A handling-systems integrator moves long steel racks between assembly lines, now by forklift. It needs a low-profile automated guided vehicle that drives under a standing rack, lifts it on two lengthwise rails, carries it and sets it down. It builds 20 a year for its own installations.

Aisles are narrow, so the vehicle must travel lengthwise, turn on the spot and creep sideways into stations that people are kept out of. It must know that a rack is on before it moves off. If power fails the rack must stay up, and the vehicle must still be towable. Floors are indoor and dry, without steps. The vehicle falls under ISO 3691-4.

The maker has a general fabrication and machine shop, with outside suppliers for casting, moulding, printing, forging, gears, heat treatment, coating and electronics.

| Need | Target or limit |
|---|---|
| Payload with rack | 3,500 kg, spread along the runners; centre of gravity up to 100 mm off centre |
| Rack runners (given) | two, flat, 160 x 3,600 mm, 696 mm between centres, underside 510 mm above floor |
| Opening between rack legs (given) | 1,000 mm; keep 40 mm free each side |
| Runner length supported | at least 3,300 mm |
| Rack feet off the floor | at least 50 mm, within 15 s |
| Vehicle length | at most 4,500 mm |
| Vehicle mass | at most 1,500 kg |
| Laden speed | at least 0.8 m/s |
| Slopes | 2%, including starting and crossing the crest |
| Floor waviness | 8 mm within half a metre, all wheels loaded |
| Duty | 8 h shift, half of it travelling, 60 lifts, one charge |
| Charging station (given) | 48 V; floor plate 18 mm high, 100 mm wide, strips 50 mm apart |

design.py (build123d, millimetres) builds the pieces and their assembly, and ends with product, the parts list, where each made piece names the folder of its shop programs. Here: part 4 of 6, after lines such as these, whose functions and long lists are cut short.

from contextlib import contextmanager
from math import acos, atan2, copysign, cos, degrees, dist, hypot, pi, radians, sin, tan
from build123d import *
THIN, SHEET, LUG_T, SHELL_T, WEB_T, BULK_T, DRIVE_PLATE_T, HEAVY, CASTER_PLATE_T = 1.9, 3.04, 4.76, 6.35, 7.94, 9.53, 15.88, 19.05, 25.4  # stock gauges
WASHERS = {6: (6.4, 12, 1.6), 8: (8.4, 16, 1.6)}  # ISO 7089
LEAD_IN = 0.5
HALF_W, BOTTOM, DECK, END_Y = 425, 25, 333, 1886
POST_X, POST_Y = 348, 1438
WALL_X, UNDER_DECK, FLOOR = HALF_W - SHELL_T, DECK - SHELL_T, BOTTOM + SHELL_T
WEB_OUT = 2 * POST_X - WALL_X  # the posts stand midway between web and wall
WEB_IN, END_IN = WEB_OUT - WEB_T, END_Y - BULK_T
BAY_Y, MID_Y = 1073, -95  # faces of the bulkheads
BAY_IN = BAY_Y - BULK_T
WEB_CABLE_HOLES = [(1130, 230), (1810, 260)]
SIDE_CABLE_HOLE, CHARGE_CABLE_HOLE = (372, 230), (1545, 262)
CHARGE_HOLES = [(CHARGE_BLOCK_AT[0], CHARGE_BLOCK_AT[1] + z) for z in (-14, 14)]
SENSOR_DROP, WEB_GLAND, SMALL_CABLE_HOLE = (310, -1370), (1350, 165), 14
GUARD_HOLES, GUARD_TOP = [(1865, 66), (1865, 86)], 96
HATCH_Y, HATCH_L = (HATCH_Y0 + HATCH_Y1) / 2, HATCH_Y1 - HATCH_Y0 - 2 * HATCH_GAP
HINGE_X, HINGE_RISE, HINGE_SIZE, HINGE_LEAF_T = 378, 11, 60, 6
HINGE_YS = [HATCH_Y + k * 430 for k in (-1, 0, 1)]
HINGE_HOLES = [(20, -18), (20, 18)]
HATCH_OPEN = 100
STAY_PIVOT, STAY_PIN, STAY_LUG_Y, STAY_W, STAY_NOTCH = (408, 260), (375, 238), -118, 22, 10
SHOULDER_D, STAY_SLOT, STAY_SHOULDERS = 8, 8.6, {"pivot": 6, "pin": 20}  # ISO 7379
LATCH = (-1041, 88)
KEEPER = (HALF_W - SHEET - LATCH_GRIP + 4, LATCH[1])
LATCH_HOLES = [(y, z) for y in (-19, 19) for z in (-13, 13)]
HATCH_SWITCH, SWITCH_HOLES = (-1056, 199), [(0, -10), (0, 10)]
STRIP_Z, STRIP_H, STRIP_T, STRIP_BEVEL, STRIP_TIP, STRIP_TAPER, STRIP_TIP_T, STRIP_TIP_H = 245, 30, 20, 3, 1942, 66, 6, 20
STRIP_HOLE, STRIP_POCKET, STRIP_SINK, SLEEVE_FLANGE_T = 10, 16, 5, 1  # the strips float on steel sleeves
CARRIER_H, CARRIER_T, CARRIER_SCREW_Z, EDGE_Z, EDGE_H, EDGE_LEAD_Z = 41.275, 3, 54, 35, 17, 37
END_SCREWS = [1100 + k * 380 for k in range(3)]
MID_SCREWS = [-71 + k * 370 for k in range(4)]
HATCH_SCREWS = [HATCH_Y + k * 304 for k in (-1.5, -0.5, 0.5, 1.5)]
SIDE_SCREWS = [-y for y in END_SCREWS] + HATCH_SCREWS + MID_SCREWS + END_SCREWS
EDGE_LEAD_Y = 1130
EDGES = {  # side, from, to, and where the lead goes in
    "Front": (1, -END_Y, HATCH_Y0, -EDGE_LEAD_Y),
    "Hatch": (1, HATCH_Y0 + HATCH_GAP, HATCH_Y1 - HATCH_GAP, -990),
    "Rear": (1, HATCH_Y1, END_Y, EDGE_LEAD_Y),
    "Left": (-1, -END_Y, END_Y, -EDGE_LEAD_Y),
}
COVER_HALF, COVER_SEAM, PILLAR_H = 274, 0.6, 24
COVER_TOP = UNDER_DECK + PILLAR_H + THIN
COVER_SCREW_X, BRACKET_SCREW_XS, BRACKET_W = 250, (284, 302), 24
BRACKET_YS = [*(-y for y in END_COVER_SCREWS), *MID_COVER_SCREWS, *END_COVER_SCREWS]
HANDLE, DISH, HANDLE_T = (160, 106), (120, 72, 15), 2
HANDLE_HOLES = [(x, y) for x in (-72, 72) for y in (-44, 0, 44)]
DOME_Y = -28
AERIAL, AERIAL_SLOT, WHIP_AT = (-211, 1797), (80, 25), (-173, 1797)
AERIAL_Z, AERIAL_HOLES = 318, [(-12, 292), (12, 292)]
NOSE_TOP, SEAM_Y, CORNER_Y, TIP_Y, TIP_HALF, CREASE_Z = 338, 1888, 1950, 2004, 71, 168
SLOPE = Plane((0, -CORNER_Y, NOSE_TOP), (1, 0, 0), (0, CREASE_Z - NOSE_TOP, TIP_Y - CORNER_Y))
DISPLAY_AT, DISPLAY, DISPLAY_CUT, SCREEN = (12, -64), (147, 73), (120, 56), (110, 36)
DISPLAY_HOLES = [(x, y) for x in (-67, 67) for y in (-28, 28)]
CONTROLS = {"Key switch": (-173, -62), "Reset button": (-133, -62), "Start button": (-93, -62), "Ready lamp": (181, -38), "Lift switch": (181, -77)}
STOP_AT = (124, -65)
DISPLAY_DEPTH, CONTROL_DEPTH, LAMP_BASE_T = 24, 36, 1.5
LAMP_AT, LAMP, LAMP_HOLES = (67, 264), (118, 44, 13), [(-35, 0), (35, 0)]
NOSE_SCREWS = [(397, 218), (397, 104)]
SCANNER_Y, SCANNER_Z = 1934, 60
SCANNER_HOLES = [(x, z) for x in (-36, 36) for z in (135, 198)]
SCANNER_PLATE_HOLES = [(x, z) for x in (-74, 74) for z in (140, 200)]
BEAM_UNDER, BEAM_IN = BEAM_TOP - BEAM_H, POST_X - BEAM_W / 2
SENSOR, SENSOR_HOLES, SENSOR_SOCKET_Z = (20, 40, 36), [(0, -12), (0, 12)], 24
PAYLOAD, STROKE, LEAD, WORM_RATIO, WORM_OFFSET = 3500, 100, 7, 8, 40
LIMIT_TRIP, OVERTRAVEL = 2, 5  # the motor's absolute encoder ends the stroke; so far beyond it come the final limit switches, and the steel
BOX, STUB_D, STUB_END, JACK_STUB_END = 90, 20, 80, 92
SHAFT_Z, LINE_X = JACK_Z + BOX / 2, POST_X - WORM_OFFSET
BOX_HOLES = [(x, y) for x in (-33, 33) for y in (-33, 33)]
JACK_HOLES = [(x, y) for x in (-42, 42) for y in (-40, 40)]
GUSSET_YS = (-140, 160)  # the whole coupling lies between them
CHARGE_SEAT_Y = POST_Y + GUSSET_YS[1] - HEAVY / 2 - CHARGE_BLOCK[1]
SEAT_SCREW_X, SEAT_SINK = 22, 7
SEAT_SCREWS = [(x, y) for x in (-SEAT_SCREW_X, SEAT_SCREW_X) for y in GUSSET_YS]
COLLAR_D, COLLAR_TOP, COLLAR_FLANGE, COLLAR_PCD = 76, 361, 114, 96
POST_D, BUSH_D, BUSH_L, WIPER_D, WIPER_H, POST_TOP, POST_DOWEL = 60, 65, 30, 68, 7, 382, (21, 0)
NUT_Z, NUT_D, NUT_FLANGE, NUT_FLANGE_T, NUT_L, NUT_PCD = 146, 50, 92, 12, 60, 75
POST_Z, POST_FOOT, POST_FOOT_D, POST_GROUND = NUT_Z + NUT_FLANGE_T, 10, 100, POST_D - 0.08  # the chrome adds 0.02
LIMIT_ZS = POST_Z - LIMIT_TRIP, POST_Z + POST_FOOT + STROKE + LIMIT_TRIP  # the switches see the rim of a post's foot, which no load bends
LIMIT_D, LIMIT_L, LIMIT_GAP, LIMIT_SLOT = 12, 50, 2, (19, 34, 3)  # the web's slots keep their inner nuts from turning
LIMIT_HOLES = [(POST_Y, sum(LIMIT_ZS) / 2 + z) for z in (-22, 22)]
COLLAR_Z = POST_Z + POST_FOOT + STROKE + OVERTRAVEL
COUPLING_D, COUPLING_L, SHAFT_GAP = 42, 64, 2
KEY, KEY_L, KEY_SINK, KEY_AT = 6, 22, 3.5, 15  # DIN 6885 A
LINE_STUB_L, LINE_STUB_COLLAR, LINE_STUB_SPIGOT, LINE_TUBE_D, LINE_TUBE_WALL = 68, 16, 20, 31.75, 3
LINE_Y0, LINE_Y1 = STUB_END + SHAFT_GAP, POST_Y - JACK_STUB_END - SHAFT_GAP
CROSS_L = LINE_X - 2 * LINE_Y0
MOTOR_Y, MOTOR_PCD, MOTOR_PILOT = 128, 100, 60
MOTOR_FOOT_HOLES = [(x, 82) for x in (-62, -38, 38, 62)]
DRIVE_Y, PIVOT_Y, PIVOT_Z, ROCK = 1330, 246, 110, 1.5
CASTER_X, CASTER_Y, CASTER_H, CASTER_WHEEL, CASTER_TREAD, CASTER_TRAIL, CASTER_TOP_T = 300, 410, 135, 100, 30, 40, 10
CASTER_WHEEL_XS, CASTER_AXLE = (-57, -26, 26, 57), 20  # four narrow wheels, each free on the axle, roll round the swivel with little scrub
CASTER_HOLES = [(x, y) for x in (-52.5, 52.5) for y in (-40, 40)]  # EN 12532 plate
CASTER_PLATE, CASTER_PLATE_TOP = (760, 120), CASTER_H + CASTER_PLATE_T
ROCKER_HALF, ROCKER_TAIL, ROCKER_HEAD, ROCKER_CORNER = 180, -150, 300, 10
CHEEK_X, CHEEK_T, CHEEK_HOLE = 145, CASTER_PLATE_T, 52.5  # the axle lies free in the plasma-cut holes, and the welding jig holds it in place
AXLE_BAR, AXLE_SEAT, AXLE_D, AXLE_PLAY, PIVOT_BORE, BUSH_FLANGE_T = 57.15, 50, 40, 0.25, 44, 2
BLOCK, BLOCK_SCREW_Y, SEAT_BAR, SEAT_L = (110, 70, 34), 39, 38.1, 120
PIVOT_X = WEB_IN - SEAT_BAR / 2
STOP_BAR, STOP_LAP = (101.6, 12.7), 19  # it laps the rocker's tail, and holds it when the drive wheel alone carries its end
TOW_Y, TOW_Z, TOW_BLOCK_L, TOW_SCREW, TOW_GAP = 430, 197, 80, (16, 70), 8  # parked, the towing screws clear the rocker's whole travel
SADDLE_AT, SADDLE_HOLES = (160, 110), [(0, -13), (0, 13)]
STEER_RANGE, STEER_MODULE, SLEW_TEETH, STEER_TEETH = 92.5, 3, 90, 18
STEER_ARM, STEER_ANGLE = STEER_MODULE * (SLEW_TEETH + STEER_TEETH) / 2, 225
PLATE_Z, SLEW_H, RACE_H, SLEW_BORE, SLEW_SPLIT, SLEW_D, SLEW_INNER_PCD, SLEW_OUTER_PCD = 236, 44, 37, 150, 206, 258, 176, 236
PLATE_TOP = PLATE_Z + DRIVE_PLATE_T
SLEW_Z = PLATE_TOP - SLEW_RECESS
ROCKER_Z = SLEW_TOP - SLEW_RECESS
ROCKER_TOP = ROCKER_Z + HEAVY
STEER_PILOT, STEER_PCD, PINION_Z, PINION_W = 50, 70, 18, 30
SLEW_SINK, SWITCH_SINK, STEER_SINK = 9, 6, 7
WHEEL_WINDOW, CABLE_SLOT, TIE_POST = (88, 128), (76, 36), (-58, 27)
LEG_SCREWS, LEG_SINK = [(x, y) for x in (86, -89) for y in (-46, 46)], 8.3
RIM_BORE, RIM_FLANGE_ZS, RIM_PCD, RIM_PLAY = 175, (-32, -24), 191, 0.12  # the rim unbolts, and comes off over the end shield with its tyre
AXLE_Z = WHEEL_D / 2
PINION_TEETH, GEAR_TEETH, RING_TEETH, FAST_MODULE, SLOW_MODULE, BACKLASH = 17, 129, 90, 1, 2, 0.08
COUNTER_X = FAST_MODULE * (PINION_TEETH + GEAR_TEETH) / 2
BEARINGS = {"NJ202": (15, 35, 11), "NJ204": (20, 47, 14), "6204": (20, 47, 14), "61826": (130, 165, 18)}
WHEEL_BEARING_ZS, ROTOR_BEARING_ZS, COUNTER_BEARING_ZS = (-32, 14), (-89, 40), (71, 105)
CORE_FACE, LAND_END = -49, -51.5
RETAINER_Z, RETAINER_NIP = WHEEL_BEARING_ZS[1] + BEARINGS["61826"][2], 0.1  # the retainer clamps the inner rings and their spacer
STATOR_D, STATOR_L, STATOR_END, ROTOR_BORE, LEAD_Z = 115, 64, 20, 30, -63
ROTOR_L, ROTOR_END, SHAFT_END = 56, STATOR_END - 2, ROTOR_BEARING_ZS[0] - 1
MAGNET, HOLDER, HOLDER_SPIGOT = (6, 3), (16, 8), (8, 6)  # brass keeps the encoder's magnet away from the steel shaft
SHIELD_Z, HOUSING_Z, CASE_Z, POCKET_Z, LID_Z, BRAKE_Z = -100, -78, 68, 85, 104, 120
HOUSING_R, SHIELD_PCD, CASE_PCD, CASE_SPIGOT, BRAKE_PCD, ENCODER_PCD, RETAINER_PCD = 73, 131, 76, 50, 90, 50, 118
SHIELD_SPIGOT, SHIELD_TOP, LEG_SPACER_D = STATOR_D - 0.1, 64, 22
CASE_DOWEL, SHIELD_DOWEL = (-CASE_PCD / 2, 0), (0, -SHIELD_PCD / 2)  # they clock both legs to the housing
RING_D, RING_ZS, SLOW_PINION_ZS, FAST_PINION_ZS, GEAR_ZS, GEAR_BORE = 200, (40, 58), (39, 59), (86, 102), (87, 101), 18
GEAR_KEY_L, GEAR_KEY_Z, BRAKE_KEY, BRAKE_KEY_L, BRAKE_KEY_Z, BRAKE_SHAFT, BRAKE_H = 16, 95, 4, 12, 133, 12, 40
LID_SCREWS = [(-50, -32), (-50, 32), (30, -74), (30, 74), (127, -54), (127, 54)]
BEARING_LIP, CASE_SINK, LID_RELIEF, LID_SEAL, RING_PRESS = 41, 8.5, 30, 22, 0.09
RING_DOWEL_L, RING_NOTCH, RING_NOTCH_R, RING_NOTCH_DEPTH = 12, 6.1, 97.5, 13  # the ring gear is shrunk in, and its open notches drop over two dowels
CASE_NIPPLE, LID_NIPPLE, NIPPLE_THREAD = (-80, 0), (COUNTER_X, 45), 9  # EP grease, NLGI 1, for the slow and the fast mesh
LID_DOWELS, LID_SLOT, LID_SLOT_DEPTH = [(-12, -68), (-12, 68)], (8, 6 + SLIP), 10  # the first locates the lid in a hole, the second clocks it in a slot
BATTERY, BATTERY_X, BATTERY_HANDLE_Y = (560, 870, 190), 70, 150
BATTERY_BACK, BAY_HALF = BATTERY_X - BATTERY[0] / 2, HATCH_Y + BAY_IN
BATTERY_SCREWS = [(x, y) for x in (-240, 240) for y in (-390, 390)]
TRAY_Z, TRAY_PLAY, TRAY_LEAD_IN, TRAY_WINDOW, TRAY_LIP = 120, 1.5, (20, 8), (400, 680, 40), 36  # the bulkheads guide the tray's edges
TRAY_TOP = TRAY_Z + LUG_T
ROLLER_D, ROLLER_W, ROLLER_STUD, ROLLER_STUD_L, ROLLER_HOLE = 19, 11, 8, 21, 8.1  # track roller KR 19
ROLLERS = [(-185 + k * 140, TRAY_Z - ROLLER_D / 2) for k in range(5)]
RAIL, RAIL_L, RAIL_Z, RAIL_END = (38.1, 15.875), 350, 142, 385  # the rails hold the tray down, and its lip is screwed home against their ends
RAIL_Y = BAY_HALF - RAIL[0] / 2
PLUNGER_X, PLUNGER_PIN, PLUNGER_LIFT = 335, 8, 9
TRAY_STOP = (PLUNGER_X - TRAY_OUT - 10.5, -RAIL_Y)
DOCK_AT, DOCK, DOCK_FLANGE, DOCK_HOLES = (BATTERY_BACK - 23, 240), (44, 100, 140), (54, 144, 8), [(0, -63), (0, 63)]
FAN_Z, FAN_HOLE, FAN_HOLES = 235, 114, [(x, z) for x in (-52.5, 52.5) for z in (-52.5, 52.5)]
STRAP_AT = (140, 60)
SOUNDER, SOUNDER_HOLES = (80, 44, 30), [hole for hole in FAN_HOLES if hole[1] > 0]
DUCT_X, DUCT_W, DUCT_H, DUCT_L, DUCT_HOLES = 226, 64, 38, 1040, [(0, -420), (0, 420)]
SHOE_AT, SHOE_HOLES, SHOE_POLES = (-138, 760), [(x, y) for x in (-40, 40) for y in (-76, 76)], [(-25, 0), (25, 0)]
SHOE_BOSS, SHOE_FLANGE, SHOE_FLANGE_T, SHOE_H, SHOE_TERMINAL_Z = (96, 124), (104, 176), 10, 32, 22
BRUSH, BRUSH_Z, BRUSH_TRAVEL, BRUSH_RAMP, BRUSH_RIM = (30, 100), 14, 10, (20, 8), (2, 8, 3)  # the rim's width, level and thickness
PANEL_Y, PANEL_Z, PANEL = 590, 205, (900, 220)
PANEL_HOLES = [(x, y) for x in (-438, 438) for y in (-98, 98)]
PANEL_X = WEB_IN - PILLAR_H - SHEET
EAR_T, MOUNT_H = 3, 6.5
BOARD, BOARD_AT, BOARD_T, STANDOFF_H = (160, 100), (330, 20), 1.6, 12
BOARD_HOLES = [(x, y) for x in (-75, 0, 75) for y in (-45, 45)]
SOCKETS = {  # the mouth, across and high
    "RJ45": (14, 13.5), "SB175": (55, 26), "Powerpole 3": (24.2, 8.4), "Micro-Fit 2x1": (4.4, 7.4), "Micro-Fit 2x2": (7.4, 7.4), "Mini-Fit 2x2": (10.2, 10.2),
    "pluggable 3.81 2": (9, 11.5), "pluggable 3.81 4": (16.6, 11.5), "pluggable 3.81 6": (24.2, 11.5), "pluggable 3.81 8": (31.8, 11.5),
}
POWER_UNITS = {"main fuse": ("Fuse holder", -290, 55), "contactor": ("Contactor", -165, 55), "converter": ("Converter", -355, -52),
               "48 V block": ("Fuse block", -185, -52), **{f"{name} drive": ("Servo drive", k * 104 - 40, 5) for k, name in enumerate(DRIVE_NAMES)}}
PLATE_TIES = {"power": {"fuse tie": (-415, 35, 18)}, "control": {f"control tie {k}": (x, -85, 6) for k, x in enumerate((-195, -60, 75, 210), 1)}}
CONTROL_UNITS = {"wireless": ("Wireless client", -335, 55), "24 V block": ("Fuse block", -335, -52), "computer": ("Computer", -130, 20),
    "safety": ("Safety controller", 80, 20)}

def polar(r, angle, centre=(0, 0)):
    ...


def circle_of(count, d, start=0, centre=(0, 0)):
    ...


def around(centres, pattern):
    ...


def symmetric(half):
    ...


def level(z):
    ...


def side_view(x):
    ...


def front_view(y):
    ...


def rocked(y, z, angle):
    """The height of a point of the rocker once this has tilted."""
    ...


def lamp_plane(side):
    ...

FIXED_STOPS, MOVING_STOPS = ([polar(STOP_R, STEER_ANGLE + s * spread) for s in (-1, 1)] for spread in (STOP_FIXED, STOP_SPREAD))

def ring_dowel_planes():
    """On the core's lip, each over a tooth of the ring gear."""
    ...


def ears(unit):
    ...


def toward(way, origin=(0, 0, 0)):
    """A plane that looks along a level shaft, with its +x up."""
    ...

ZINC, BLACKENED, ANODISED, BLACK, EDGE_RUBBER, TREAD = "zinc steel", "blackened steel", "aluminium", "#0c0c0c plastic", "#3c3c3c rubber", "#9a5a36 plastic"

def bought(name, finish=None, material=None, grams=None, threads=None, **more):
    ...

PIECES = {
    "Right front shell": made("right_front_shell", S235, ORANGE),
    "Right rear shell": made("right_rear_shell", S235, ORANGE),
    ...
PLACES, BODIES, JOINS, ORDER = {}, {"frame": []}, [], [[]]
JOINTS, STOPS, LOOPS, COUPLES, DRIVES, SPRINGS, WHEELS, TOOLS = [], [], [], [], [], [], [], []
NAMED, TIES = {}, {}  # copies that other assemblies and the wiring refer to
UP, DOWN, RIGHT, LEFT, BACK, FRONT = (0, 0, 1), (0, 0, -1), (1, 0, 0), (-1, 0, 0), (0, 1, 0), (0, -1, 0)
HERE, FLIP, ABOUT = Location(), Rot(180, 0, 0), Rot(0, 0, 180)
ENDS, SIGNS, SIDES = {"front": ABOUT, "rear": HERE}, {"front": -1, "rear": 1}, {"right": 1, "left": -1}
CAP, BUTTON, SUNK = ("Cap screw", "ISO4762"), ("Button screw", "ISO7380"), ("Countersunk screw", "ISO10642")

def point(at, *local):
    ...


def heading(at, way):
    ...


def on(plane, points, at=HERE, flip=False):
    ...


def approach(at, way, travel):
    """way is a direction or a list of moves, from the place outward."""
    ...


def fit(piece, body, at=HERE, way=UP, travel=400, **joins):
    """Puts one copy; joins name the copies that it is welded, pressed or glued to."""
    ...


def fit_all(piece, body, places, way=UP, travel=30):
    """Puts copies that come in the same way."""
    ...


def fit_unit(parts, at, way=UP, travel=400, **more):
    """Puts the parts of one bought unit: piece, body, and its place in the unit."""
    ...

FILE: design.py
def screws(kind, d, length, body, places, way=UP):
    """Those that clamp metal and have no lock nut go in with medium threadlocker."""
    PIECES[piece := f"{kind[0]} M{d}x{length}"] = bought(f"{kind[1]} M{d}x{length}", BLACKENED if kind == CAP and d > 3 else "stainless steel")
    return fit_all(piece, body, places, way, length + 2)


def washered(kind, d, length, body, places):
    """Screws whose heads would turn on paint."""
    PIECES[piece := f"Washer M{d}"] = bought(f"ISO7089 M{d}", "stainless steel")
    fit_all(piece, body, places, UP, 10)
    return screws(kind, d, length, body, [at * Pos(0, 0, WASHERS[d][2]) for at in places])


def clinch(d, sheet, body, places):
    JOINS.extend([copy, sheet, "press"] for copy in fit_all(f"Clinch nut M{d}", body, places, UP, 10))


@contextmanager
def group(name, way, travel=500, at=HERE, **more):
    ORDER.append([])
    yield
    steps = ORDER.pop()
    ORDER[-1] += [{"group": name, "steps": steps}, {"put": [f"@{name}"], **approach(at, way, travel), **more}]


def hinge(name, parent, at, axis, **more):
    JOINTS.append({"name": name, "type": "hinge", "on": parent, "moves": name, "at": at, "axis": list(axis), **more})
    return name


def couple(follows, drive, ratio, between, **more):
    COUPLES.append({"follows": follows, "drive": drive, "ratio": ratio, "between": between, **more})


def fit_sensor(name, body, at, piece="Sensor", travel=40):
    NAMED[name] = fit(piece, body, at, UP, travel), at


def tie_on(name, mount, seat, bundle):
    TIES[name] = {"tie": mount, "at": point(seat, 0, 0, MOUNT_H + bundle / 2), "along": heading(seat, RIGHT)}


def fit_mount(name, host, where, normal, along, bundle, body="frame", at=HERE):
    """Sticks a tie mount on a face of the host, for a bundle of this diameter."""
    seat = at * Plane(where, along, normal).location
    tie_on(name, fit("Tie mount", body, seat, UP, 30 if body == "frame" else 15, glue=host), seat, bundle)


def fit_frame_mounts():
    for name, host, *place in [
        ("battery tie", "middle left web", (-WEB_IN, 50, 250), RIGHT, BACK, 18),
        ("socket tie", "middle right web", (WEB_IN, 30, 200), LEFT, BACK, 13),
        ("dome tie", "middle right web", (WEB_IN, 110, 250), LEFT, UP, 3),
        ("arch tie", "rear bulkhead", (190, BAY_Y, 150), BACK, UP, 13),
        *((f"charge tie {k}", "rear right web", (WEB_IN, y, CHARGE_CABLE_HOLE[1]), LEFT, BACK, 13) for k, y in enumerate((1200, 1330, 1462), 1)),
        *((f"{name} tie {k}", "middle bulkhead", (x, MID_Y, z), BACK, RIGHT, bundle) for name, z, bundle in (("dock", 165, 13), ("link", 305, 8))
            for k, x in enumerate((-110, 20, 150), 1)),
        ("link tie 4", "middle right web", (WEB_IN, 75, 235), LEFT, UP, 8),
        ("shoe tie 1", "middle left web", (-WEB_IN, 30, 185), RIGHT, BACK, 13),
        *((f"shoe tie {k}", "floor", (-100, y, FLOOR), UP, BACK, 13) for k, y in enumerate((290, 435, 580), 2)),
        ("feed tie 1", "floor", (-140, 360, FLOOR), UP, BACK, 7),
        ("feed tie 2", "floor", (0, 650, FLOOR), UP, RIGHT, 7),
        *((f"{name} tie", "floor", (0, y, FLOOR), UP, RIGHT, 4) for name, y in (("coil", 500), ("bus", 530), ("sto", 560), ("logic", 930),
            ("rear brake feed", 830), ("front brake feed", 870))),
        ("feedback tie", "floor", (0, 720, FLOOR), UP, RIGHT, 13),
        ("hinge tie", "front bulkhead", (SIDE_CABLE_HOLE[0], -BAY_IN, 282), BACK, UP, 8),
        ("Front edge tie", "front right shell", (WALL_X, -EDGE_LEAD_Y, 150), LEFT, UP, 4.4),
        ("Rear edge tie", "rear right shell", (WALL_X, EDGE_LEAD_Y, 150), LEFT, UP, 4.4),
        ("Left edge tie", "front left shell", (-WALL_X, -EDGE_LEAD_Y, 150), RIGHT, UP, 4.4),
        ("stroke tie", "front plate", (-400, -END_IN, 265), BACK, UP, 4.4),
        *((f"bulkhead tie {s}", "front bulkhead", (s * 110, -BAY_Y, 150), FRONT, RIGHT, 4.4) for s in (1, -1)),
        *((f"{end} plate tie {s}", f"{end} plate", (s * 140, e * END_IN, 228), (0, -e, 0), RIGHT, 14 + 6 * s) for end, e in SIGNS.items() for s in (1, -1)),
        *((f"{end} web tie {k}", f"{end} right web", (WEB_IN, e * y, 215), LEFT, BACK, 19 - 3 * e) for end, e in SIGNS.items()
            for k, y in enumerate((1290, 1435, 1600), 1)),
        *((f"limit tie {k}", "front left web", (-WEB_IN, y, 215), RIGHT, BACK, 7.5) for k, y in enumerate((-1630, -1540), 1)),
        *((f"{end} power tie", f"{end} left web", (-WEB_IN, e * 1200, 150), RIGHT, (0, e * 0.5, 0.87), 17) for end, e in SIGNS.items()),
    ]:
        fit_mount(name, NAMED[host], *place)


def weld_frame():
    """MIG welded with 5 mm fillets, in a fixture that holds the gussets' feet and the pivot seats level with the deck."""
    floor = NAMED["floor"] = fit("Floor", "frame")
    walls = [fit(piece, "frame", Pos(0, y, 0), weld=floor) for piece, y in (("Bulkhead", -BAY_Y), ("Middle bulkhead", MID_Y - BULK_T), ("Bulkhead", BAY_IN))]
    NAMED["front bulkhead"], NAMED["middle bulkhead"], NAMED["rear bulkhead"] = walls
    spine = fit("Battery web", "frame", Pos(-WEB_OUT, 0, 0), weld=[floor, *walls[:2]])
    for piece, s, wall in zip(("Plunger rail", "Battery rail"), (-1, 1), walls):  # welded along the top only, clear of the tray
        fit(piece, "frame", Pos(0, HATCH_Y + s * RAIL_Y, RAIL_Z), weld=wall)
    for side, s in SIDES.items():
        NAMED[f"middle {side} web"] = fit("Middle web", "frame", Pos(min(s * WEB_IN, s * WEB_OUT), 0, 0), weld=[floor, *walls[1:]])
    for end, at in ENDS.items():
        webs = [fit("Bay web", "frame", at * Pos(x, 0, 0), weld=NAMED[f"{end} bulkhead"]) for x in (WEB_IN, -WEB_OUT)]
        NAMED[f"{end} right web"], NAMED[f"{end} left web"] = webs if end == "rear" else webs[::-1]
        NAMED[f"{end} plate"] = fit("End plate", "frame", at * ABOUT, weld=webs)
        for s, web in zip((1, -1), webs):
            fit("Pivot seat", "frame", at * Pos(s * PIVOT_X, DRIVE_Y + PIVOT_Y, PIVOT_Z + (BLOCK[1] + SEAT_BAR) / 2), weld=web)
            fit("Tow block", "frame", at * Pos(s * PIVOT_X, DRIVE_Y + TOW_Y, TOW_Z), weld=web)
            NAMED[web] = [fit("Gusset", "frame", at * Pos(0, POST_Y + y, 0) * (HERE if s > 0 else ABOUT), weld=web) for y in GUSSET_YS]
        NAMED[f"{end} stop bar"] = fit("Stop bar", "frame", at * Pos(0, DRIVE_Y + ROCKER_TAIL + STOP_LAP - STOP_BAR[0] / 2,
            rocked(ROCKER_TAIL, ROCKER_TOP, -ROCK) + STOP_BAR[1] / 2), weld=webs)
    fit("Socket block", "frame", Pos(0, CHARGE_SEAT_Y, 0), weld=NAMED[NAMED["rear right web"]][1])
    shells = []
    for side, s in SIDES.items():
        for end in ENDS:
            web = NAMED[f"{end} {side} web"]
            more = {"rear": [walls[1], NAMED[f"middle {side} web"]] + shells[-1:] * (s < 0), "front": [spine] * (s < 0)}[end]
            shells.append(fit(f"{side.title()} {end} shell", "frame", weld=[web, *NAMED[web], NAMED[f"{end} plate"], NAMED[f"{end} bulkhead"], *more]))
            NAMED[f"{end} {side} shell"] = shells[-1]
    fit("Charge box", "frame", HERE, DOWN, weld=NAMED["rear right shell"])
    fit("Deck plate", "frame", weld=[walls[0], walls[1], shells[2]])


def fit_battery_rollers():
    for end, e in SIGNS.items():
        for k, at in enumerate(on(front_view(HATCH_Y + e * BAY_HALF), ROLLERS, flip=e < 0), 1):
            roller = hinge(f"{end} battery roller {k}", "frame", point(at, 0, 0, ROLLER_W / 2), BACK)
            fit_unit([("Roller stud", "frame"), ("Roller", roller)], at, [(0, 0, 40), (800, 0, 0)])
            from_above = [(0, 0, 50), (-at.position.X, 0, 0), (0, -400, 0)]
            fit("Lock nut M8", "frame", at * Pos(0, 0, -BULK_T) * FLIP, UP if e < 0 else from_above, 15)


def fit_lift():
    """One gearmotor drives four jacks through an H of shafts. The left jacks face the other way, so the left mitre box reverses their shaft."""
    # every coupling clamps both its shafts; one that is slid back for fitting is listed with the second only
    cross = hinge("cross shaft", "frame", [0, 0, SHAFT_Z], RIGHT)
    motor = hinge("lift motor", "frame", [0, 0, SHAFT_Z], BACK)
    slide, inputs, inner, lines = COUPLING_L / 2, {}, {}, {}
    key = lambda body, at, z, shaft: fit("Key 6x22", body, at * Pos(STUB_D / 2 - KEY_SINK, 0, z), RIGHT, 20, press=shaft)
    for side, s in SIDES.items():
        line, at = hinge(f"{side} line shaft", "frame", [s * LINE_X, 0, SHAFT_Z], BACK), HERE if s > 0 else ABOUT
        JOINTS.append({"name": f"{side} lift", "type": "slide", "on": "frame", "moves": f"{side} beam", "at": [s * POST_X, 0, BEAM_UNDER], "axis": list(UP),
            "range": [-OVERTRAVEL, STROKE + OVERTRAVEL]})
        way_in, mitre = [(-150, 20 * s, 0), (0, 0, 400)], "Mitre" if s > 0 else "Reversed mitre"
        fit("Mitre pad", "frame", at * Pos(LINE_X, 0, FLOOR), way_in)
        _, lines[side], inputs[side] = fit_unit([(f"{mitre} box", "frame"), (f"{mitre} through shaft", line), (f"{mitre} side shaft", cross)],
            at * Pos(LINE_X, 0, SHAFT_Z), way_in)
        screws(BUTTON, 8, 40, "frame", on(level(BOTTOM), BOX_HOLES, at * Pos(LINE_X, 0, 0), True))
        for end, e in SIGNS.items():  # the ducts pass under the cross shaft
            duct = Pos(s * DUCT_X, e * DUCT_L / 2, FLOOR)
            NAMED[f"{end} {side} duct"] = fit("Cable duct", "frame", duct, [(0, 20 + DUCT_L * (e < 0), 0), (0, 0, 400)])
            screws(BUTTON, 5, 8, "frame", on(level(THIN), DUCT_HOLES, duct))
        with group(f"{side} cross shaft", [(-slide - 2, 0, 0), (0, 0, 400)], at=at):
            axis = at * toward(RIGHT, (LINE_Y0, 0, SHAFT_Z)).location
            shaft = fit("Cross shaft", cross, axis)
            key(cross, axis, KEY_AT, shaft)
            key(cross, axis, CROSS_L - KEY_AT, shaft)
            inner[fit("Coupling", cross, axis * Pos(0, 0, -SHAFT_GAP / 2), DOWN, 60)] = [s * slide, 0, 0]
            fit("Coupling", cross, axis * Pos(0, 0, CROSS_L + SHAFT_GAP / 2), UP, 60, clamp=[shaft, inputs[side]])
        for end, e in SIGNS.items():
            with group(f"{end} {side} line shaft", (0, e, 0), 2000):
                ends = [toward((0, e * k, 0), (s * LINE_X, e * y, SHAFT_Z)).location for k, y in ((1, LINE_Y0), (-1, LINE_Y1))]
                tube = fit("Line tube", line, ends[0] * Pos(0, 0, LINE_STUB_L + LINE_STUB_COLLAR))
                stubs = [fit("Line stub", line, axis, DOWN, 60, weld=tube) for axis in ends]
                couplings = []
                for axis, stub in zip(ends, stubs):
                    key(line, axis, KEY_AT, stub)
                    turned, way = (HERE, DOWN) if s * heading(axis, BACK)[0] > 0 else (FLIP, UP)  # its screws' heads face inboard
                    couplings.append(fit("Coupling", line, axis * Pos(0, 0, -SHAFT_GAP / 2) * turned, way, 60))
            JOINS.extend([couplings[0], shaft, "clamp"] for shaft in (stubs[0], lines[side]))
            fit_post(end, side, Pos(s * POST_X, e * POST_Y, 0), at, {couplings[1]: [0, -e * slide, 0]})
    fit("Mitre pad", "frame", Pos(0, 0, FLOOR))
    _, through, pinion = fit_unit([("Mitre box", "frame"), ("Mitre through shaft", cross), ("Mitre side shaft", motor)], Pos(0, 0, SHAFT_Z) * Rot(0, 0, -90),
        aside=inner)
    JOINS.extend([coupling, through, "clamp"] for coupling in inner)
    screws(BUTTON, 8, 40, "frame", on(level(BOTTOM), BOX_HOLES, flip=True))
    axis = toward(FRONT, (0, MOTOR_Y, SHAFT_Z)).location
    coupling = fit("Coupling", motor, axis * Pos(0, 0, MOTOR_Y - STUB_END - SHAFT_GAP / 2), DOWN, 60, clamp=pinion)
    with group("lift drive", [(0, 60, 0), (0, 0, 400)]):
        fit("Motor bracket", "frame")
        gearmotor, output = fit_unit([("Lift gearmotor", "frame"), ("Lift motor shaft", motor)], axis, DOWN, 100)
        screws(CAP, 8, 20, "frame", on(level(SHELL_T), circle_of(4, MOTOR_PCD, 45), axis))
    JOINS.append([coupling, output, "clamp"])
    screws(BUTTON, 8, 25, "frame", on(level(BOTTOM), MOTOR_FOOT_HOLES, flip=True))
    fit_all("Lock nut M8", "frame", on(level(FLOOR + SHELL_T), MOTOR_FOOT_HOLES), UP, 20)
    NAMED["lift motor"] = gearmotor, axis
    # The train, from the right beam back to the motor and on to the other posts
    jack = lambda end, side: NAMED[f"{end} {side} jack"]
    couple("front right spindle", "right lift", -360 / LEAD, jack("front", "right")[2:], unit=True)
    couple("right line shaft", "front right spindle", WORM_RATIO, jack("front", "right")[1:3], unit=True)
    couple(cross, "right line shaft", -1, [inputs["right"], lines["right"]], unit=True)
    couple("left line shaft", cross, 1, [lines["left"], inputs["left"]], unit=True)
    couple(motor, cross, 1, [pinion, through], unit=True)
    for end, side in (("rear", "right"), ("front", "left"), ("rear", "left")):
        couple(f"{end} {side} spindle", f"{side} line shaft", SIDES[side] / WORM_RATIO, jack(end, side)[2:0:-1], unit=True)
    couple("left lift", "front left spindle", -LEAD / 360, jack("front", "left")[:1:-1], unit=True)
    DRIVES.append({"joint": "right lift", "by": [gearmotor, output], "rated": 38000, "peak": 55000, "speed": 8, "brake": True})

def fit_post(end, side, at, hand, slid_back):
    body, spindle = f"{side} beam", hinge(f"{end} {side} spindle", "frame", point(at, 0, 0, SHAFT_Z), UP)
    with group(f"{end} {side} collar", DOWN):
        collar = fit("Collar", "frame", at)
        fit("Post bush", "frame", at * Pos(0, 0, COLLAR_Z + 1), DOWN, 60, press=collar)
        fit("Post bush", "frame", at * Pos(0, 0, COLLAR_TOP - WIPER_H - BUSH_L - 1), UP, 60, press=collar)
        fit("Wiper", "frame", at * Pos(0, 0, COLLAR_TOP - WIPER_H), UP, 30, press=collar)
    washered(BUTTON, 8, 20, "frame", on(level(DECK), circle_of(6, COLLAR_PCD), at))
    with group(f"{end} {side} jack", DOWN, aside=slid_back):
        fit("Jack seat", "frame", seat := at * ENDS[end] * Pos(0, 0, FLOOR))
        fit_all("Seat shim", "frame", on(level(HEAVY), SEAT_SCREWS, seat))
        jack = NAMED[f"{end} {side} jack"] = fit_unit([("Jack housing", "frame"), ("Jack worm", f"{side} line shaft"), ("Jack spindle", spindle),
            ("Jack nut", body)], at * hand)
        screws(CAP, 12, 30, "frame", on(level(FLOOR + SEAT_SINK), JACK_HOLES, at, True))
        post = fit("Post", body, at)
        screws(SUNK, 6, 20, body, on(level(POST_Z + POST_FOOT), circle_of(4, NUT_PCD, 45), at))
        fit("Dowel 8x20", body, at * Pos(*POST_DOWEL, POST_TOP - 12), UP, 30, press=post)
    fit_all("Seat washer", "frame", on(Plane.XY, SEAT_SCREWS, seat), DOWN)
    screws(BUTTON, 10, 35, "frame", on(Plane.XY, SEAT_SCREWS, seat, True))
    JOINS.append([*slid_back, jack[1], "clamp"])
    NAMED[f"{end} {side} post"] = post, collar


def fit_wheel_drive(end, at, steer):
    """The motor lies in the wheel, and drives its ring gear through a countershaft."""
    along = lambda z, x=0: at * Pos(x, 0, z)
    wheel, rotor = (hinge(f"{end} {name}", steer, point(at, 0, 0, 0), RIGHT) for name in ("wheel", "rotor"))
    counter = hinge(f"{end} countershaft", steer, point(at, COUNTER_X, 0, 0), RIGHT)

    def bearing(size, inner, outer, where, way):
        return fit_unit([(f"Inner ring {size}", inner), (f"Outer ring {size}", outer)], where, way, 150)

    housing = fit("Motor housing", steer, at)
    stator = fit("Stator", steer, along(STATOR_END - STATOR_L), DOWN, 100, glue=housing)
    inlet = fit("Motor socket", steer, on(front_view(HOUSING_R), [(0, LEAD_Z)], at, True)[0], UP, 30, glue=housing)
    fit("Motor seal", steer, along(CASE_Z - 4), UP, 30, press=housing)
    fit("Dowel 6x20", steer, at * Pos(*CASE_DOWEL, CASE_Z - 12), UP, 30, press=housing)
    fit("Dowel 6x20", steer, at * Pos(*SHIELD_DOWEL, HOUSING_Z + 12) * FLIP, UP, 30, press=housing)
    with group(f"{end} wheel", UP, 200, at):
        core = fit("Wheel core", wheel, at)
        for plane in ring_dowel_planes():
            fit("Ring dowel", wheel, at * plane.offset(-RING_DOWEL_L - LEAD_IN).location, UP, 30, press=core)
        ring_gear = fit("Ring gear", wheel, at, UP, 50, press=core)
        for z, way in zip(WHEEL_BEARING_ZS, (DOWN, UP)):
            JOINS.append([bearing("61826", steer, wheel, along(z), way)[1], core, "press"])
            if way == DOWN:
                fit("Bearing spacer", steer, along(z + BEARINGS["61826"][2]), UP, 100)
        fit("Wheel seal", wheel, along(CORE_FACE + 1), DOWN, 30, press=core)
        fit("V ring", wheel, at, UP, 30, press=core)
    fit("Bearing retainer", steer, retainer := along(RETAINER_Z), UP, 60)
    screws(BUTTON, 5, 10, steer, on(level(SHEET), circle_of(6, RETAINER_PCD, 30), retainer))
    with group(f"{end} gearcase", UP, 100, at):
        case = fit("Gearcase", steer, at)
        inner, outer = bearing("NJ204", counter, steer, along(COUNTER_BEARING_ZS[0], COUNTER_X), UP)
        countershaft = fit("Countershaft", counter, along(0, COUNTER_X), DOWN, 100, press=inner)
        JOINS.append([outer, case, "press"])
    screws(CAP, 8, 20, steer, on(level(POCKET_Z - CASE_SINK), circle_of(6, CASE_PCD, 30), at))
    fit("Key 6x16", counter, along(GEAR_KEY_Z, COUNTER_X + GEAR_BORE / 2 - KEY_SINK), [(8, 0, 0), (0, 0, 50)], press=countershaft)
    gear = fit("Counter gear", counter, along(0, COUNTER_X), UP, 60, press=countershaft)
    inner, _ = bearing("NJ202", counter, steer, along(COUNTER_BEARING_ZS[1], COUNTER_X), UP)
    JOINS.append([inner, countershaft, "press"])
    with group(f"{end} rotor", DOWN, 250, at):
        shaft = fit("Rotor shaft", rotor, at)
        magnets = fit("Rotor", rotor, along(ROTOR_END - ROTOR_L), DOWN, 150, glue=shaft)
        races = [bearing("6204", rotor, steer, along(z), way) for z, way in zip(ROTOR_BEARING_ZS, (DOWN, UP))]
        holder = fit("Magnet holder", rotor, along(SHAFT_END) * FLIP, UP, 20, glue=shaft)
        fit("Encoder magnet", rotor, along(SHAFT_END - HOLDER[1]), DOWN, 20, glue=holder)
    shield = fit("End shield", steer, at, DOWN, 60, press=races[0][1])
    JOINS.extend([inner, shaft, "press"] for inner, _ in races)
    screws(CAP, 6, 35, steer, on(level(SHIELD_Z), circle_of(6, SHIELD_PCD), at, True))
    encoder = fit("Encoder", steer, along(SHIELD_Z) * Rot(0, 180, 0), UP, 30)
    screws(CAP, 3, 8, steer, on(level(SHIELD_Z - 3), circle_of(3, ENCODER_PCD, 30), at, True))
    JOINS.extend([pin, case, "press"] for pin in fit_all("Dowel 6x20", steer, on(level(LID_Z - 12), LID_DOWELS, at)))
    lid = fit("Gear lid", steer, at, UP, 60)  # on flange sealant, over gears packed with grease
    screws(CAP, 5, 25, steer, on(level(BRAKE_Z), LID_SCREWS, at))
    fit_all("Grease nipple", steer, [at * Pos(*CASE_NIPPLE, LID_Z), at * Pos(*LID_NIPPLE, BRAKE_Z)])
    fit("Brake seal", steer, along(BRAKE_Z - 8), UP, 40, press=lid)
    fit("Key 4x12", rotor, along(BRAKE_KEY_Z, BRAKE_SHAFT / 2 - 2.5), RIGHT, 20, press=shaft)
    brake, _ = fit_unit([("Brake", steer), ("Brake disc", rotor)], along(BRAKE_Z), UP, 60)
    screws(CAP, 5, 50, steer, on(level(BRAKE_Z + BRAKE_H), circle_of(3, BRAKE_PCD, 60), at))
    with group(f"{end} tyre", DOWN, 200, at):
        rim = fit("Wheel rim", wheel, at)
        tyre = fit("Tyre", wheel, at, UP, 100, glue=rim)  # a tyre maker casts it onto the primed rim
    screws(CAP, 8, 20, wheel, on(level(RIM_FLANGE_ZS[0]), circle_of(6, RIM_PCD), at, True))
    couple(counter, wheel, RING_TEETH / PINION_TEETH, [countershaft, ring_gear])
    couple(rotor, counter, -GEAR_TEETH / PINION_TEETH, [shaft, gear])
    DRIVES.append({"joint": wheel, "by": [stator, magnets], "rated": 130, "peak": 230, "speed": 450, "brake": True})
    WHEELS.append([wheel, tyre])
    fit_mount(f"{end} shield tie", shield, (-16, SHIELD_TOP - 12, SHIELD_Z), DOWN, BACK, 9, steer, at)
    NAMED.update({f"{end} stator": stator, f"{end} motor socket": inlet, f"{end} encoder": encoder, f"{end} brake": brake})


def fit_running_gear(end):
    """A rocker shares the load between one steered drive wheel and two casters."""
    at = ENDS[end] * Pos(0, DRIVE_Y, 0)
    rocker = hinge(f"{end} rocker", "frame", point(at, 0, PIVOT_Y, PIVOT_Z), heading(at, RIGHT), range=[-ROCK, ROCK], holds_by="load")
    steer = hinge(f"{end} steering", rocker, point(at, 0, 0, ROCKER_Z - SLEW_H / 2), UP, range=[-STEER_RANGE, STEER_RANGE])
    motor_at = at * Pos(*polar(STEER_ARM, STEER_ANGLE), PLATE_Z)
    pinion_body = hinge(f"{end} steering pinion", steer, point(motor_at, 0, 0, 0), UP)
    with group(f"{end} running gear", DOWN):
        with group(f"{end} rocker", UP):  # MIG welded all round with 8 mm fillets
            top = fit("Rocker plate", rocker, at)
            axles = [at * Plane((0, PIVOT_Y, PIVOT_Z), (0, s, 0), (s, 0, 0)).location for s in (1, -1)]
            first = fit("Rocker cheek", rocker, at * Pos(-CHEEK_X - CHEEK_T, 0, 0), DOWN, weld=top)
            bar = fit("Stub axle", rocker, axles[0], UP, 200, weld=first)
            second = fit("Rocker cheek", rocker, at * Pos(CHEEK_X, 0, 0), RIGHT, 200, weld=[top, bar])
            step = fit("Caster plate", rocker, at * Pos(0, CASTER_Y, CASTER_H), DOWN, weld=[first, second])
        pins = fit_all("Stop pin", rocker, on(level(ROCKER_TOP - 45), FIXED_STOPS, at), UP, 60)
        JOINS.extend([pin, top, "press"] for pin in pins)
        saddle = at * Pos(-SIGNS[end] * SADDLE_AT[0], SADDLE_AT[1], ROCKER_TOP)
        tie_on(f"{end} rocker tie", fit("Tie saddle", rocker, seat := saddle * Rot(0, 0, 90), UP, 15), seat, 17)
        screws(BUTTON, 4, 8, rocker, on(level(2), SADDLE_HOLES, saddle))
        fit_mount(f"{end} zero tie", top, (55, 250, ROCKER_Z), DOWN, BACK, 4.4, rocker, at)
        switch = at * Rot(0, 0, STEER_ANGLE) * Pos(-STEER_ARM, 0, ROCKER_Z) * Rot(0, 180, 0)
        fit_sensor(f"{end} zero switch", rocker, switch)
        screws(CAP, 4, 20, rocker, on(level(SWITCH_SINK - HEAVY), SENSOR_HOLES, switch, True))
        with group(f"{end} drive unit", DOWN):
            fit_wheel_drive(end, at * Pos(0, 0, AXLE_Z) * Plane.YZ.location, steer)
            short, long = ([hole for hole in LEG_SCREWS if s * hole[0] > 0] for s in (1, -1))
            fit_all("Leg spacer", steer, on(level(AXLE_Z + SHIELD_TOP), long, at))
            plate = fit("Drive plate", steer, at)
            fit_mount(f"{end} brake tie", plate, (0, -105, PLATE_Z), DOWN, RIGHT, 4, steer, at)
            for length, holes in ((30, short), (80, long)):
                fit_all(f"Low screw M10x{length}", steer, on(level(PLATE_TOP - LEG_SINK), holes, at), UP, length + 2)
            pins = fit_all("Stop pin", steer, on(level(PLATE_Z), MOVING_STOPS, at), UP, 60)
            JOINS.extend([pin, plate, "press"] for pin in pins)
            NAMED[f"{end} tie post"] = fit("Tie post", steer, at * Pos(*TIE_POST, PLATE_Z), UP, 60, press=plate)
            mesh = Rot(0, 0, STEER_ANGLE + 180 / STEER_TEETH)
            motor, shaft = fit_unit([("Steering gearmotor", steer), ("Steering shaft", pinion_body, mesh)], motor_at, DOWN)
            screws(CAP, 6, 20, steer, on(level(DRIVE_PLATE_T - STEER_SINK), circle_of(4, STEER_PCD), motor_at))
            pinion = fit("Steering pinion", pinion_body, motor_at * Pos(0, 0, PINION_Z) * mesh, UP, 60)
            fit("Shaft washer", pinion_body, motor_at * Pos(0, 0, PINION_Z + PINION_W), UP, 20)
            screws(BUTTON, 6, 16, pinion_body, [motor_at * Pos(0, 0, PINION_Z + PINION_W + 2)])
            _, race = fit_unit([("Slewing inner race", steer), ("Slewing outer race", rocker, Rot(0, 0, STEER_ANGLE))], at)
            screws(CAP, 10, 40, steer, on(level(SLEW_Z + RACE_H - 10.5), circle_of(6, SLEW_INNER_PCD), at))
        screws(CAP, 8, 25, rocker, on(level(ROCKER_TOP - SLEW_SINK), circle_of(8, SLEW_OUTER_PCD), at))
        for x in (CASTER_X, -CASTER_X):
            caster = at * Pos(x, CASTER_Y, 0) * ENDS[end]
            name = f"{end} {'right' if caster.position.X > 0 else 'left'} caster"
            hubs = [Pos(offset, CASTER_TRAIL, CASTER_WHEEL / 2) * Rot(0, 90, 0) for offset in CASTER_WHEEL_XS]
            swivel = hinge(name, rocker, point(caster, 0, 0, CASTER_H - 20), UP)
            wheels = [("Caster wheel", hinge(f"{name} wheel {k}", swivel, point(caster * hub, 0, 0, 0), RIGHT), hub) for k, hub in enumerate(hubs, 1)]
            _, _, *treads = fit_unit([("Caster top", rocker), ("Caster fork", swivel), *wheels], caster, DOWN)
            WHEELS.extend([roll, tread] for (_, roll, _), tread in zip(wheels, treads))
            for s in (-1, 1):
                pair = on(level(CASTER_H - CASTER_TOP_T), [hole for hole in CASTER_HOLES if s * hole[1] > 0], caster, True)
                fit_all("Lock nut M10", rocker, pair, [(0, -70 * s, 0), (0, 0, 200)])
            screws(CAP, 10, 50, rocker, on(level(CASTER_PLATE_TOP), CASTER_HOLES, caster))
        for k, axle in enumerate(axles):
            with group(f"{end} pivot block {k + 1}", UP, 200, axle):
                block = fit("Pivot block", "frame", axle * Pos(0, 0, PIVOT_X) * Rot(0, 180, 0))
                fit("Pivot bush", "frame", axle * Pos(0, 0, PIVOT_X - BLOCK[2] / 2 - BUSH_FLANGE_T), DOWN, 60, press=block)
    screws(CAP, 12, 90, "frame", on(level(PIVOT_Z - BLOCK[1] / 2), symmetric([(PIVOT_X, PIVOT_Y + y) for y in (-BLOCK_SCREW_Y, BLOCK_SCREW_Y)]), at, True))
    fit("Guard plate", "frame", ENDS[end], DOWN, 100)
    for x in (WEB_IN - THIN, THIN - WEB_IN):
        screws(CAP, 5, 10, "frame", on(side_view(x), GUARD_HOLES, ENDS[end], x > 0))
    couple(pinion_body, steer, SLEW_TEETH / STEER_TEETH, [pinion, race])
    DRIVES.append({"joint": steer, "by": [motor, shaft], "rated": 200, "peak": 250, "speed": 60})
    STOPS.extend([{"joint": rocker, "at": ROCK, "between": [step, NAMED[f"{end} right web"]]},
        {"joint": rocker, "at": -ROCK, "between": [top, NAMED[f"{end} stop bar"]]}])
    NAMED[f"{end} steering motor"] = motor


def fit_aerial(name, piece, at, sheet):
    NAMED[name] = fit(piece, "frame", at, UP, 60), at
    fit("Thin nut", "frame", at * Pos(0, 0, -sheet) * FLIP, UP, 20)


def fit_frame_electrics():
    """What goes into the side boxes and onto the end plates, while the wheel bays are empty."""
    for end, at in ENDS.items():
        for side, s in SIDES.items():
            for y, z in WEB_CABLE_HOLES + [CHARGE_CABLE_HOLE] * (end == "rear" and s > 0):
                fit("Web grommet", "frame", toward((s, 0, 0), (s * WEB_IN, point(at, 0, y, 0)[1], z)).location, DOWN, 30, snap=NAMED[f"{end} {side} web"])
            fit("Arch grommet", "frame", at * Pos((s - 1) * DUCT_X, BAY_IN, 0), BACK, 30, snap=NAMED[f"{end} bulkhead"])
    at = toward(LEFT, (WEB_IN, -WEB_GLAND[0], WEB_GLAND[1])).location
    TIES["web gland"] = {"by": fit("Gland", "frame", at, UP, 30), "at": point(at, 0, 0, 12), "along": list(RIGHT)}
    fit("Beam grommet", "frame", Pos(*SENSOR_DROP, DECK) * FLIP, DOWN, 30, snap=NAMED["front right shell"])
    fit("Bulkhead grommet", "frame", on(front_view(-BAY_IN), [SIDE_CABLE_HOLE])[0], DOWN, 30, snap=NAMED["front bulkhead"])
    at = front_view(-BAY_Y).location * Pos(0, FAN_Z)
    NAMED["sounder"] = fit("Sounder", "frame", at, UP, 60), at
    screws(CAP, 4, 12, "frame", on(level(EAR_T), SOUNDER_HOLES, at))
    at = Pos(0, CHARGE_SEAT_Y, 0)
    NAMED["charge socket"] = fit("Charge socket", "frame", at, [(-22, 0, 0), (0, 0, -400)]), at
    screws(CAP, 5, 40, "frame", on(front_view(-SOCKETS["SB175"][1] - 4), CHARGE_HOLES, at))
    for end, at in ENDS.items():
        nose = at * ABOUT
        fit("Scanner plate", "frame", nose, BACK, 100)
        screws(CAP, 5, 12, "frame", on(front_view(SHEET - END_IN), SCANNER_PLATE_HOLES, nose, True))
        NAMED[f"{end} scanner"] = fit_unit([(f"Scanner {part}", "frame") for part in ("body", "window", "cap")], nose * Pos(0, -SCANNER_Y, 0), FRONT,
            100)[0], nose
        screws(CAP, 5, 12, "frame", on(front_view(SHEET - END_IN), SCANNER_HOLES, nose, True))
    fit("Aerial bracket", "frame", mast := ABOUT * Pos(AERIAL[0], 0, 0))
    screws(CAP, 5, 12, "frame", on(front_view(END_IN - SHEET), AERIAL_HOLES, mast))
    fit_aerial("front aerial", "Aerial jack", ABOUT * Pos(*AERIAL, AERIAL_Z), SHEET)
    strap = Plane((STRAP_AT[0], BAY_Y, STRAP_AT[1]), LEFT, BACK).location
    fit("Strap", "frame", strap, UP, 50)
    screws(BUTTON, 6, 12, "frame", [strap * Pos(0, 0, 3)])


def fit_limit_switches():
    """They look through the web at the front left post."""
    at, face = ENDS["front"], POST_X - POST_FOOT_D / 2 - LIMIT_GAP
    with group("limit switches", [(-40, 0, 0), (0, 0, 400)], at=at):
        fit("Limit bracket", "frame", at * Pos(WEB_IN - SHEET, 0, 0))
        for name, z in zip(("lower limit", "upper limit"), LIMIT_ZS):
            fit_sensor(name, "frame", axis := at * toward(LEFT, (face, POST_Y, z)).location, "Limit switch")
            fit("Thin nut", "frame", axis * Pos(0, 0, face - WEB_IN) * FLIP, UP, 40)
            fit("Thin nut", "frame", axis * Pos(0, 0, face - WEB_IN + SHEET), UP, 40)
    screws(CAP, 5, 10, "frame", on(side_view(WEB_IN - SHEET), LIMIT_HOLES, at, True), [(0, 0, 60), (0, -400, 0)])


def fit_tow_screws():
    """Run down, each pair presses a caster plate until its rocker is on the stop bar and the braked tyre is 10 off the floor: it tows without power."""
    seats = [at * Pos(s * PIVOT_X, DRIVE_Y + TOW_Y) for at in ENDS.values() for s in SIDES.values()]
    fit_all("Tow screw", "frame", [at * Pos(0, 0, CASTER_PLATE_TOP + TOW_GAP + TOW_SCREW[1]) for at in seats], UP, 60)
    fit_all("Tow nut", "frame", [at * Pos(0, 0, TOW_Z + SEAT_BAR / 2) for at in seats])


def fit_shoe_and_dock():
    at = Pos(*SHOE_AT, FLOOR)
    brushes = [("Charge contact", f"{name} brush", Pos(*pole)) for name, pole in zip(("plus", "minus"), SHOE_POLES)]
    shoe, *contacts = fit_unit([("Charge shoe", "frame"), *brushes], at)
    for (_, brush, pole), contact in zip(brushes, contacts):
        JOINTS.append({"name": brush, "type": "slide", "on": "frame", "moves": brush, "at": point(at * pole, 0, 0, 0), "axis": list(UP),
                       "range": [0, BRUSH_TRAVEL], "holds_by": "load"})  # the floor plate pushes it up, and it springs back
        STOPS.extend({"joint": brush, "at": lift, "between": [shoe, contact]} for lift in (0, BRUSH_TRAVEL))
    NAMED["shoe"] = shoe, at
    screws(BUTTON, 6, 16, "frame", on(level(SHOE_FLANGE_T), SHOE_HOLES, at))
    at = Plane((DOCK_AT[0], MID_Y, DOCK_AT[1]), LEFT, BACK).location
    from_above = [(0, 0, DOCK[2] + 22), (-120, 0, 0), (0, 400, 0)]
    NAMED["dock"] = fit("Battery dock", "frame", at, from_above), at
    screws(BUTTON, 6, 16, "frame", on(level(DOCK_FLANGE[2]), DOCK_HOLES, at), from_above)


def fit_plates():
    at = front_view(BAY_IN).location * Pos(0, FAN_Z)
    NAMED["fan"] = fit("Fan", "frame", at, UP, 60), at
    screws(CAP, 4, 35, "frame", on(level(25), FAN_HOLES, at))
    for side, s in SIDES.items():  # where the cables climb out of the ducts
        fit("Edge trim", "frame", Pos(s * (DUCT_X - (DUCT_W - THIN) / 2), PANEL_Y, FLOOR + DUCT_H), UP, 20, clamp=NAMED[f"rear {side} duct"])
    for name, s, units in (("power", -1, POWER_UNITS), ("control", 1, CONTROL_UNITS)):
        at = Plane((s * PANEL_X, PANEL_Y, PANEL_Z), (0, -s, 0), (-s, 0, 0)).location
        fit_all("Pillar", "frame", on(level(-SHEET - PILLAR_H), PANEL_HOLES, at))
        with group(f"{name} plate", [(0, 0, 50), (0, 400, 0)], at=at):
            plate = fit(f"{name.title()} plate", "frame", at)
            NAMED[f"{name} plate"] = plate, at
            fixings = [hole for unit, x, y in units.values() for hole in around([(x, y)], ears(unit))]
            clinch(4, plate, "frame", on(level(-SHEET), fixings, at, True))
            if name == "control":
                holes = around([BOARD_AT], BOARD_HOLES)
                JOINS.extend([standoff, plate, "press"] for standoff in fit_all("Standoff", "frame", on(level(-SHEET), holes, at), DOWN))
                fit("IO board", "frame", at * Pos(*BOARD_AT, STANDOFF_H - SHEET), UP, 60)
                screws(BUTTON, 3, 8, "frame", on(level(STANDOFF_H - SHEET + BOARD_T), holes, at))
            for key, (x, y, bundle) in PLATE_TIES[name].items():
                fit_mount(key, plate, (x, y, 0), UP, RIGHT, bundle, at=at)
            for key, (unit, x, y) in units.items():
                NAMED[key] = unit, fit(unit, "frame", at * Pos(x, y), UP, 100), at * Pos(x, y)
            screws(CAP, 4, 8, "frame", on(level(EAR_T), fixings, at))
        screws(BUTTON, 6, 12, "frame", on(Plane.XY, PANEL_HOLES, at))


def fit_nose(end):
    at = ENDS[end] * ABOUT
    face = at * SLOPE.offset(-SHEET).location

    def operator(name, parts, where, plate):
        if plate:
            fit(plate, "frame", face * Pos(*where), UP, 30)
        body, *caps = fit_unit([(part, "frame") for part in parts], seat := face * Pos(*where, 1 if plate else 0), UP, 60)
        JOINS.extend([cap, body, "press"] for cap in caps)  # they come snapped on
        NAMED[name] = body, seat
        fit("Ring nut", "frame", face * Pos(*where, -SHEET) * FLIP, UP, 40)

    with group(f"{end} nose", FRONT, 200, at):
        with group(f"{end} nose shell", FRONT, 200, at):  # TIG welded and ground flush
            wrap = fit("Nose wrap", "frame", at)
            for s in (1, -1):
                clinch(4, wrap, "frame", on(lamp_plane(s).offset(-SHEET), LAMP_HOLES, at, True))
            fit("Nose floor", "frame", at, DOWN, 50, weld=wrap)
            for hand in (HERE, ABOUT):
                fit("Nose lug", "frame", at * Pos(0, -END_Y - LUG_T / 2, 0) * hand, weld=wrap)
            hood = fit("Nose hood", "frame", at, weld=wrap)
            fit("Control panel" if end == "front" else "Rear panel", "frame", face, DOWN, 150, weld=hood)
        for s in (1, -1):
            for k, (x, bundle) in enumerate(((60, 5), (180, 3), (300, 3)), 1):
                fit_mount(f"{end} hood tie {s * k}", hood, (s * x, SIGNS[end] * 1912, NOSE_TOP - SHEET), DOWN, RIGHT, bundle)
            lamp = at * lamp_plane(s).offset(LAMP_BASE_T).location
            NAMED[f"{end} lamp {s}"] = fit_unit([("Lamp base", "frame"), ("Lamp", "frame")], lamp, UP, 40)[0], lamp
            screws(BUTTON, 4, 16, "frame", on(level(LAMP[2] - 6), LAMP_HOLES, lamp))
        operator(f"{end} stop", ["Stop button"], STOP_AT, "Stop collar")
        if end == "front":
            heads = [("Selector body", "Key barrel"), ("Button body", "Blue cap"), ("Button body", "Black cap"), ("Button body", "Green lens"),
                ("Selector body", "Selector knob")]
            for (name, where), parts in zip(CONTROLS.items(), heads):
                operator(name, parts, where, "Legend plate" if where[0] < 0 else None)
            NAMED["display"] = fit_unit([("Display", "frame"), ("Screen", "frame")], face * Pos(*DISPLAY_AT), UP, 60)[0], face * Pos(*DISPLAY_AT)
            screws(BUTTON, 3, 8, "frame", on(level(-SHEET), around([DISPLAY_AT], DISPLAY_HOLES), face, True))
        NAMED[f"{end} nose fitted"] = BODIES["frame"][-1]
    screws(CAP, 8, 16, "frame", on(front_view(-END_Y - LUG_T), symmetric(NOSE_SCREWS), at))

def fit_battery_and_hatch():
    at = Pos(0, HATCH_Y, 0)
    with group("battery", RIGHT, 800):
        fit("Battery tray", "frame", at)
        screws(CAP, 8, 10, "frame", on(level(TRAY_TOP), [TRAY_STOP], at))
        fit("Battery", "frame", at * Pos(BATTERY_X, 0, TRAY_TOP))
        screws(BUTTON, 8, 20, "frame", on(level(TRAY_Z), around([(BATTERY_X, 0)], BATTERY_SCREWS), at, True))
    screws(BUTTON, 8, 16, "frame", on(side_view(RAIL_END + LUG_T), symmetric([(RAIL_Y, RAIL_Z)]), at))
    at = Pos(PLUNGER_X, HATCH_Y - RAIL_Y, RAIL_Z + RAIL[1] / 2)
    plunger = fit_unit([("Plunger body", "frame"), ("Plunger pin", "plunger")], at, [(0, 0, 35), (200, 0, 0)])
    JOINTS.append({"name": "plunger", "type": "slide", "on": "frame", "moves": "plunger", "at": point(at, 0, 0, 0), "axis": list(UP), "range": [0, PLUNGER_LIFT]})
    STOPS.extend({"joint": "plunger", "at": lift, "between": plunger} for lift in (0, PLUNGER_LIFT))
    at = Plane((HALF_W - 27, -BAY_IN, HATCH_SWITCH[1]), LEFT, BACK).location
    NAMED["hatch switch"] = fit("Hatch switch", "frame", at, LEFT, 60), at
    screws(CAP, 4, 20, "frame", on(level(13), SWITCH_HOLES, at))
    hatch = hinge("hatch", "frame", [HINGE_X, HATCH_Y, DECK + HINGE_RISE], FRONT, range=[0, HATCH_OPEN], after={"latch": 90},
        holds_by=["Hatch stay-1", "Stay pin-1"])
    pivot, pin = on(front_view(STAY_LUG_Y), [STAY_PIVOT])[0], on(front_view(MID_Y - BULK_T), [STAY_PIN])[0]
    slot = STAY_PIN[0] - STAY_PIVOT[0], 0, STAY_PIN[1] - STAY_PIVOT[1]
    bar = Plane(point(pivot, 0, 0, (STAY_SHOULDERS["pivot"] + LUG_T) / 2), slot, BACK).location
    prop = hinge("hatch stay", hatch, point(bar, 0, 0, LUG_T / 2), FRONT)
    at = side_view(HALF_W - SHEET).location * Pos(*LATCH)
    with group("hatch", [(60, 0, 0), (0, 0, 15), (200, 0, 0)]):
        door = fit("Hatch", hatch)
        fit("Stay lug", hatch, Pos(0, STAY_LUG_Y, 0), LEFT, 60, weld=door)
        clinch(6, door, hatch, on(level(DECK - SHEET), around([(HINGE_X, y) for y in HINGE_YS], HINGE_HOLES), flip=True))
        clinch(6, door, hatch, on(side_view(HALF_W - SHEET), [(y, z) for y in HATCH_SCREWS for z in (STRIP_Z, CARRIER_SCREW_Z)], flip=True))
        stay = fit("Hatch stay", prop, bar, DOWN, 30)
        fit("Stay pivot", hatch, pivot, UP, 25)
        fit_mount("Hatch edge tie", door, (HALF_W - SHEET, EDGES["Hatch"][3], 150), LEFT, UP, 4.4, hatch)
        fit_mount("hatch tie", door, (HALF_W - SHEET, -955, 298), LEFT, BACK, 4.4, hatch)
        lock = fit_unit([("Latch body", hatch), ("Latch cam", "latch")], at, DOWN, 40)
        screws(CAP, 3, 8, hatch, on(level(SHEET), LATCH_HOLES, at))
        fit("Hatch magnet", hatch, on(side_view(HALF_W - SHEET), [HATCH_SWITCH], flip=True)[0], UP, 40)
        screws(BUTTON, 4, 12, hatch, on(side_view(HALF_W), around([HATCH_SWITCH], SWITCH_HOLES)))
    hinge("latch", hatch, point(at, 0, 0, 0), RIGHT, range=[0, 90], holds_by=lock)
    held_off = dict.fromkeys([*BODIES[hatch], *BODIES["latch"], stay], heading(bar, (-120, 0, 0)))
    guide, = fit_unit([("Stay pin", "frame")], pin, [(0, 0, 35), (50, 0, 0), (0, 300, 0)], aside=held_off)
    for y in HINGE_YS:
        leaf = Pos(HINGE_X, y, DECK)
        fit_unit([("Fixed leaf", "frame", ABOUT), ("Moving leaf", hatch)], leaf, UP, 60)
        screws(SUNK, 6, 12, "frame", on(level(HINGE_LEAF_T), HINGE_HOLES, leaf * ABOUT))
        screws(SUNK, 6, 16, hatch, on(level(HINGE_LEAF_T), HINGE_HOLES, leaf))
    screws(CAP, 8, 20, "frame", on(front_view(-BAY_Y), [KEEPER]))  # the latch's cam catches behind it
    LOOPS.append({"between": [prop, "frame"], "type": "slot", "at": point(bar, dist(STAY_PIVOT, STAY_PIN), 0, LUG_T / 2), "axis": list(FRONT),
        "along": heading(bar, RIGHT)})
    STOPS.extend([{"joint": hatch, "at": 0, "between": [door, NAMED["floor"]]}, {"joint": hatch, "at": HATCH_OPEN, "between": [stay, guide]}])


def fit_strips_and_edges():
    for s in SIDES.values():
        for piece, way, ys in (("End strip", FRONT, END_SCREWS), ("Hatch strip", BACK, HATCH_SCREWS), ("Middle strip", BACK, MID_SCREWS),
            ("End strip", BACK, END_SCREWS)):
            body, at = "hatch" if piece == "Hatch strip" and s > 0 else "frame", Plane((s * HALF_W, 0, STRIP_Z), way, (s, 0, 0)).location
            fit(piece, body, at, UP, 50)
            fit_all("Strip sleeve", body, on(Plane.XY, [(y, 0) for y in ys], at))
            screws(BUTTON, 6, 25, body, on(level(STRIP_T - STRIP_SINK + SLEEVE_FLANGE_T), [(y, 0) for y in ys], at))
    for name, (s, y0, y1, _) in EDGES.items():
        body = "hatch" if name == "Hatch" else "frame"
        rails = [fit(f"{part} carrier", body, Pos(s * (HALF_W + CARRIER_T / 2), 0, 0), (s, 0, 0), 50)
            for part in ([name] if s > 0 else ("Front", "Hatch", "Rear"))]
        screws(BUTTON, 6, 10, body, on(side_view(s * (HALF_W + CARRIER_T)), [(y, CARRIER_SCREW_Z) for y in SIDE_SCREWS if y0 < y < y1], flip=s < 0))
        fit(f"{name} edge", body, Pos(s * (HALF_W + CARRIER_T), (y0 + y1) / 2, EDGE_Z) * (HERE if s > 0 else ABOUT), RIGHT, 50, glue=rails)


def fit_cover_brackets():
    for y in BRACKET_YS:
        for hand in (HERE, ABOUT):
            fit("Cover bracket", "frame", Pos(0, y, UNDER_DECK) * hand, [(-80, 0, 0), (0, 0, 60)])
    washered(BUTTON, 6, 16, "frame", on(level(DECK), symmetric([(x, y) for x in BRACKET_SCREW_XS for y in BRACKET_YS])))
    fit_all("Pillar", "frame", on(level(UNDER_DECK), symmetric([(COVER_SCREW_X, y) for y in BRACKET_YS])))


def fit_cover(name, at, handles, screw_ys):
    with group(f"{name} cover", UP, 200):
        fixings = around([(0, y) for y in handles], HANDLE_HOLES)
        clinch(4, fit(f"{name.title()} cover", "frame", at), "frame", on(level(COVER_TOP - THIN), fixings, at, True))
        fit_all("Handle", "frame", on(level(COVER_TOP), [(0, y) for y in handles], at))
        screws(BUTTON, 4, 6, "frame", on(level(COVER_TOP + HANDLE_T), fixings, at))
        if name == "middle":
            fit_aerial("dome", "Dome aerial", Pos(0, DOME_Y, COVER_TOP), THIN)
        elif name == "rear":
            fit_aerial("rear aerial", "Whip aerial", Pos(*WHIP_AT, COVER_TOP), THIN)
    washered(BUTTON, 6, 12, "frame", on(level(COVER_TOP), symmetric([(COVER_SCREW_X, y) for y in screw_ys]), at))
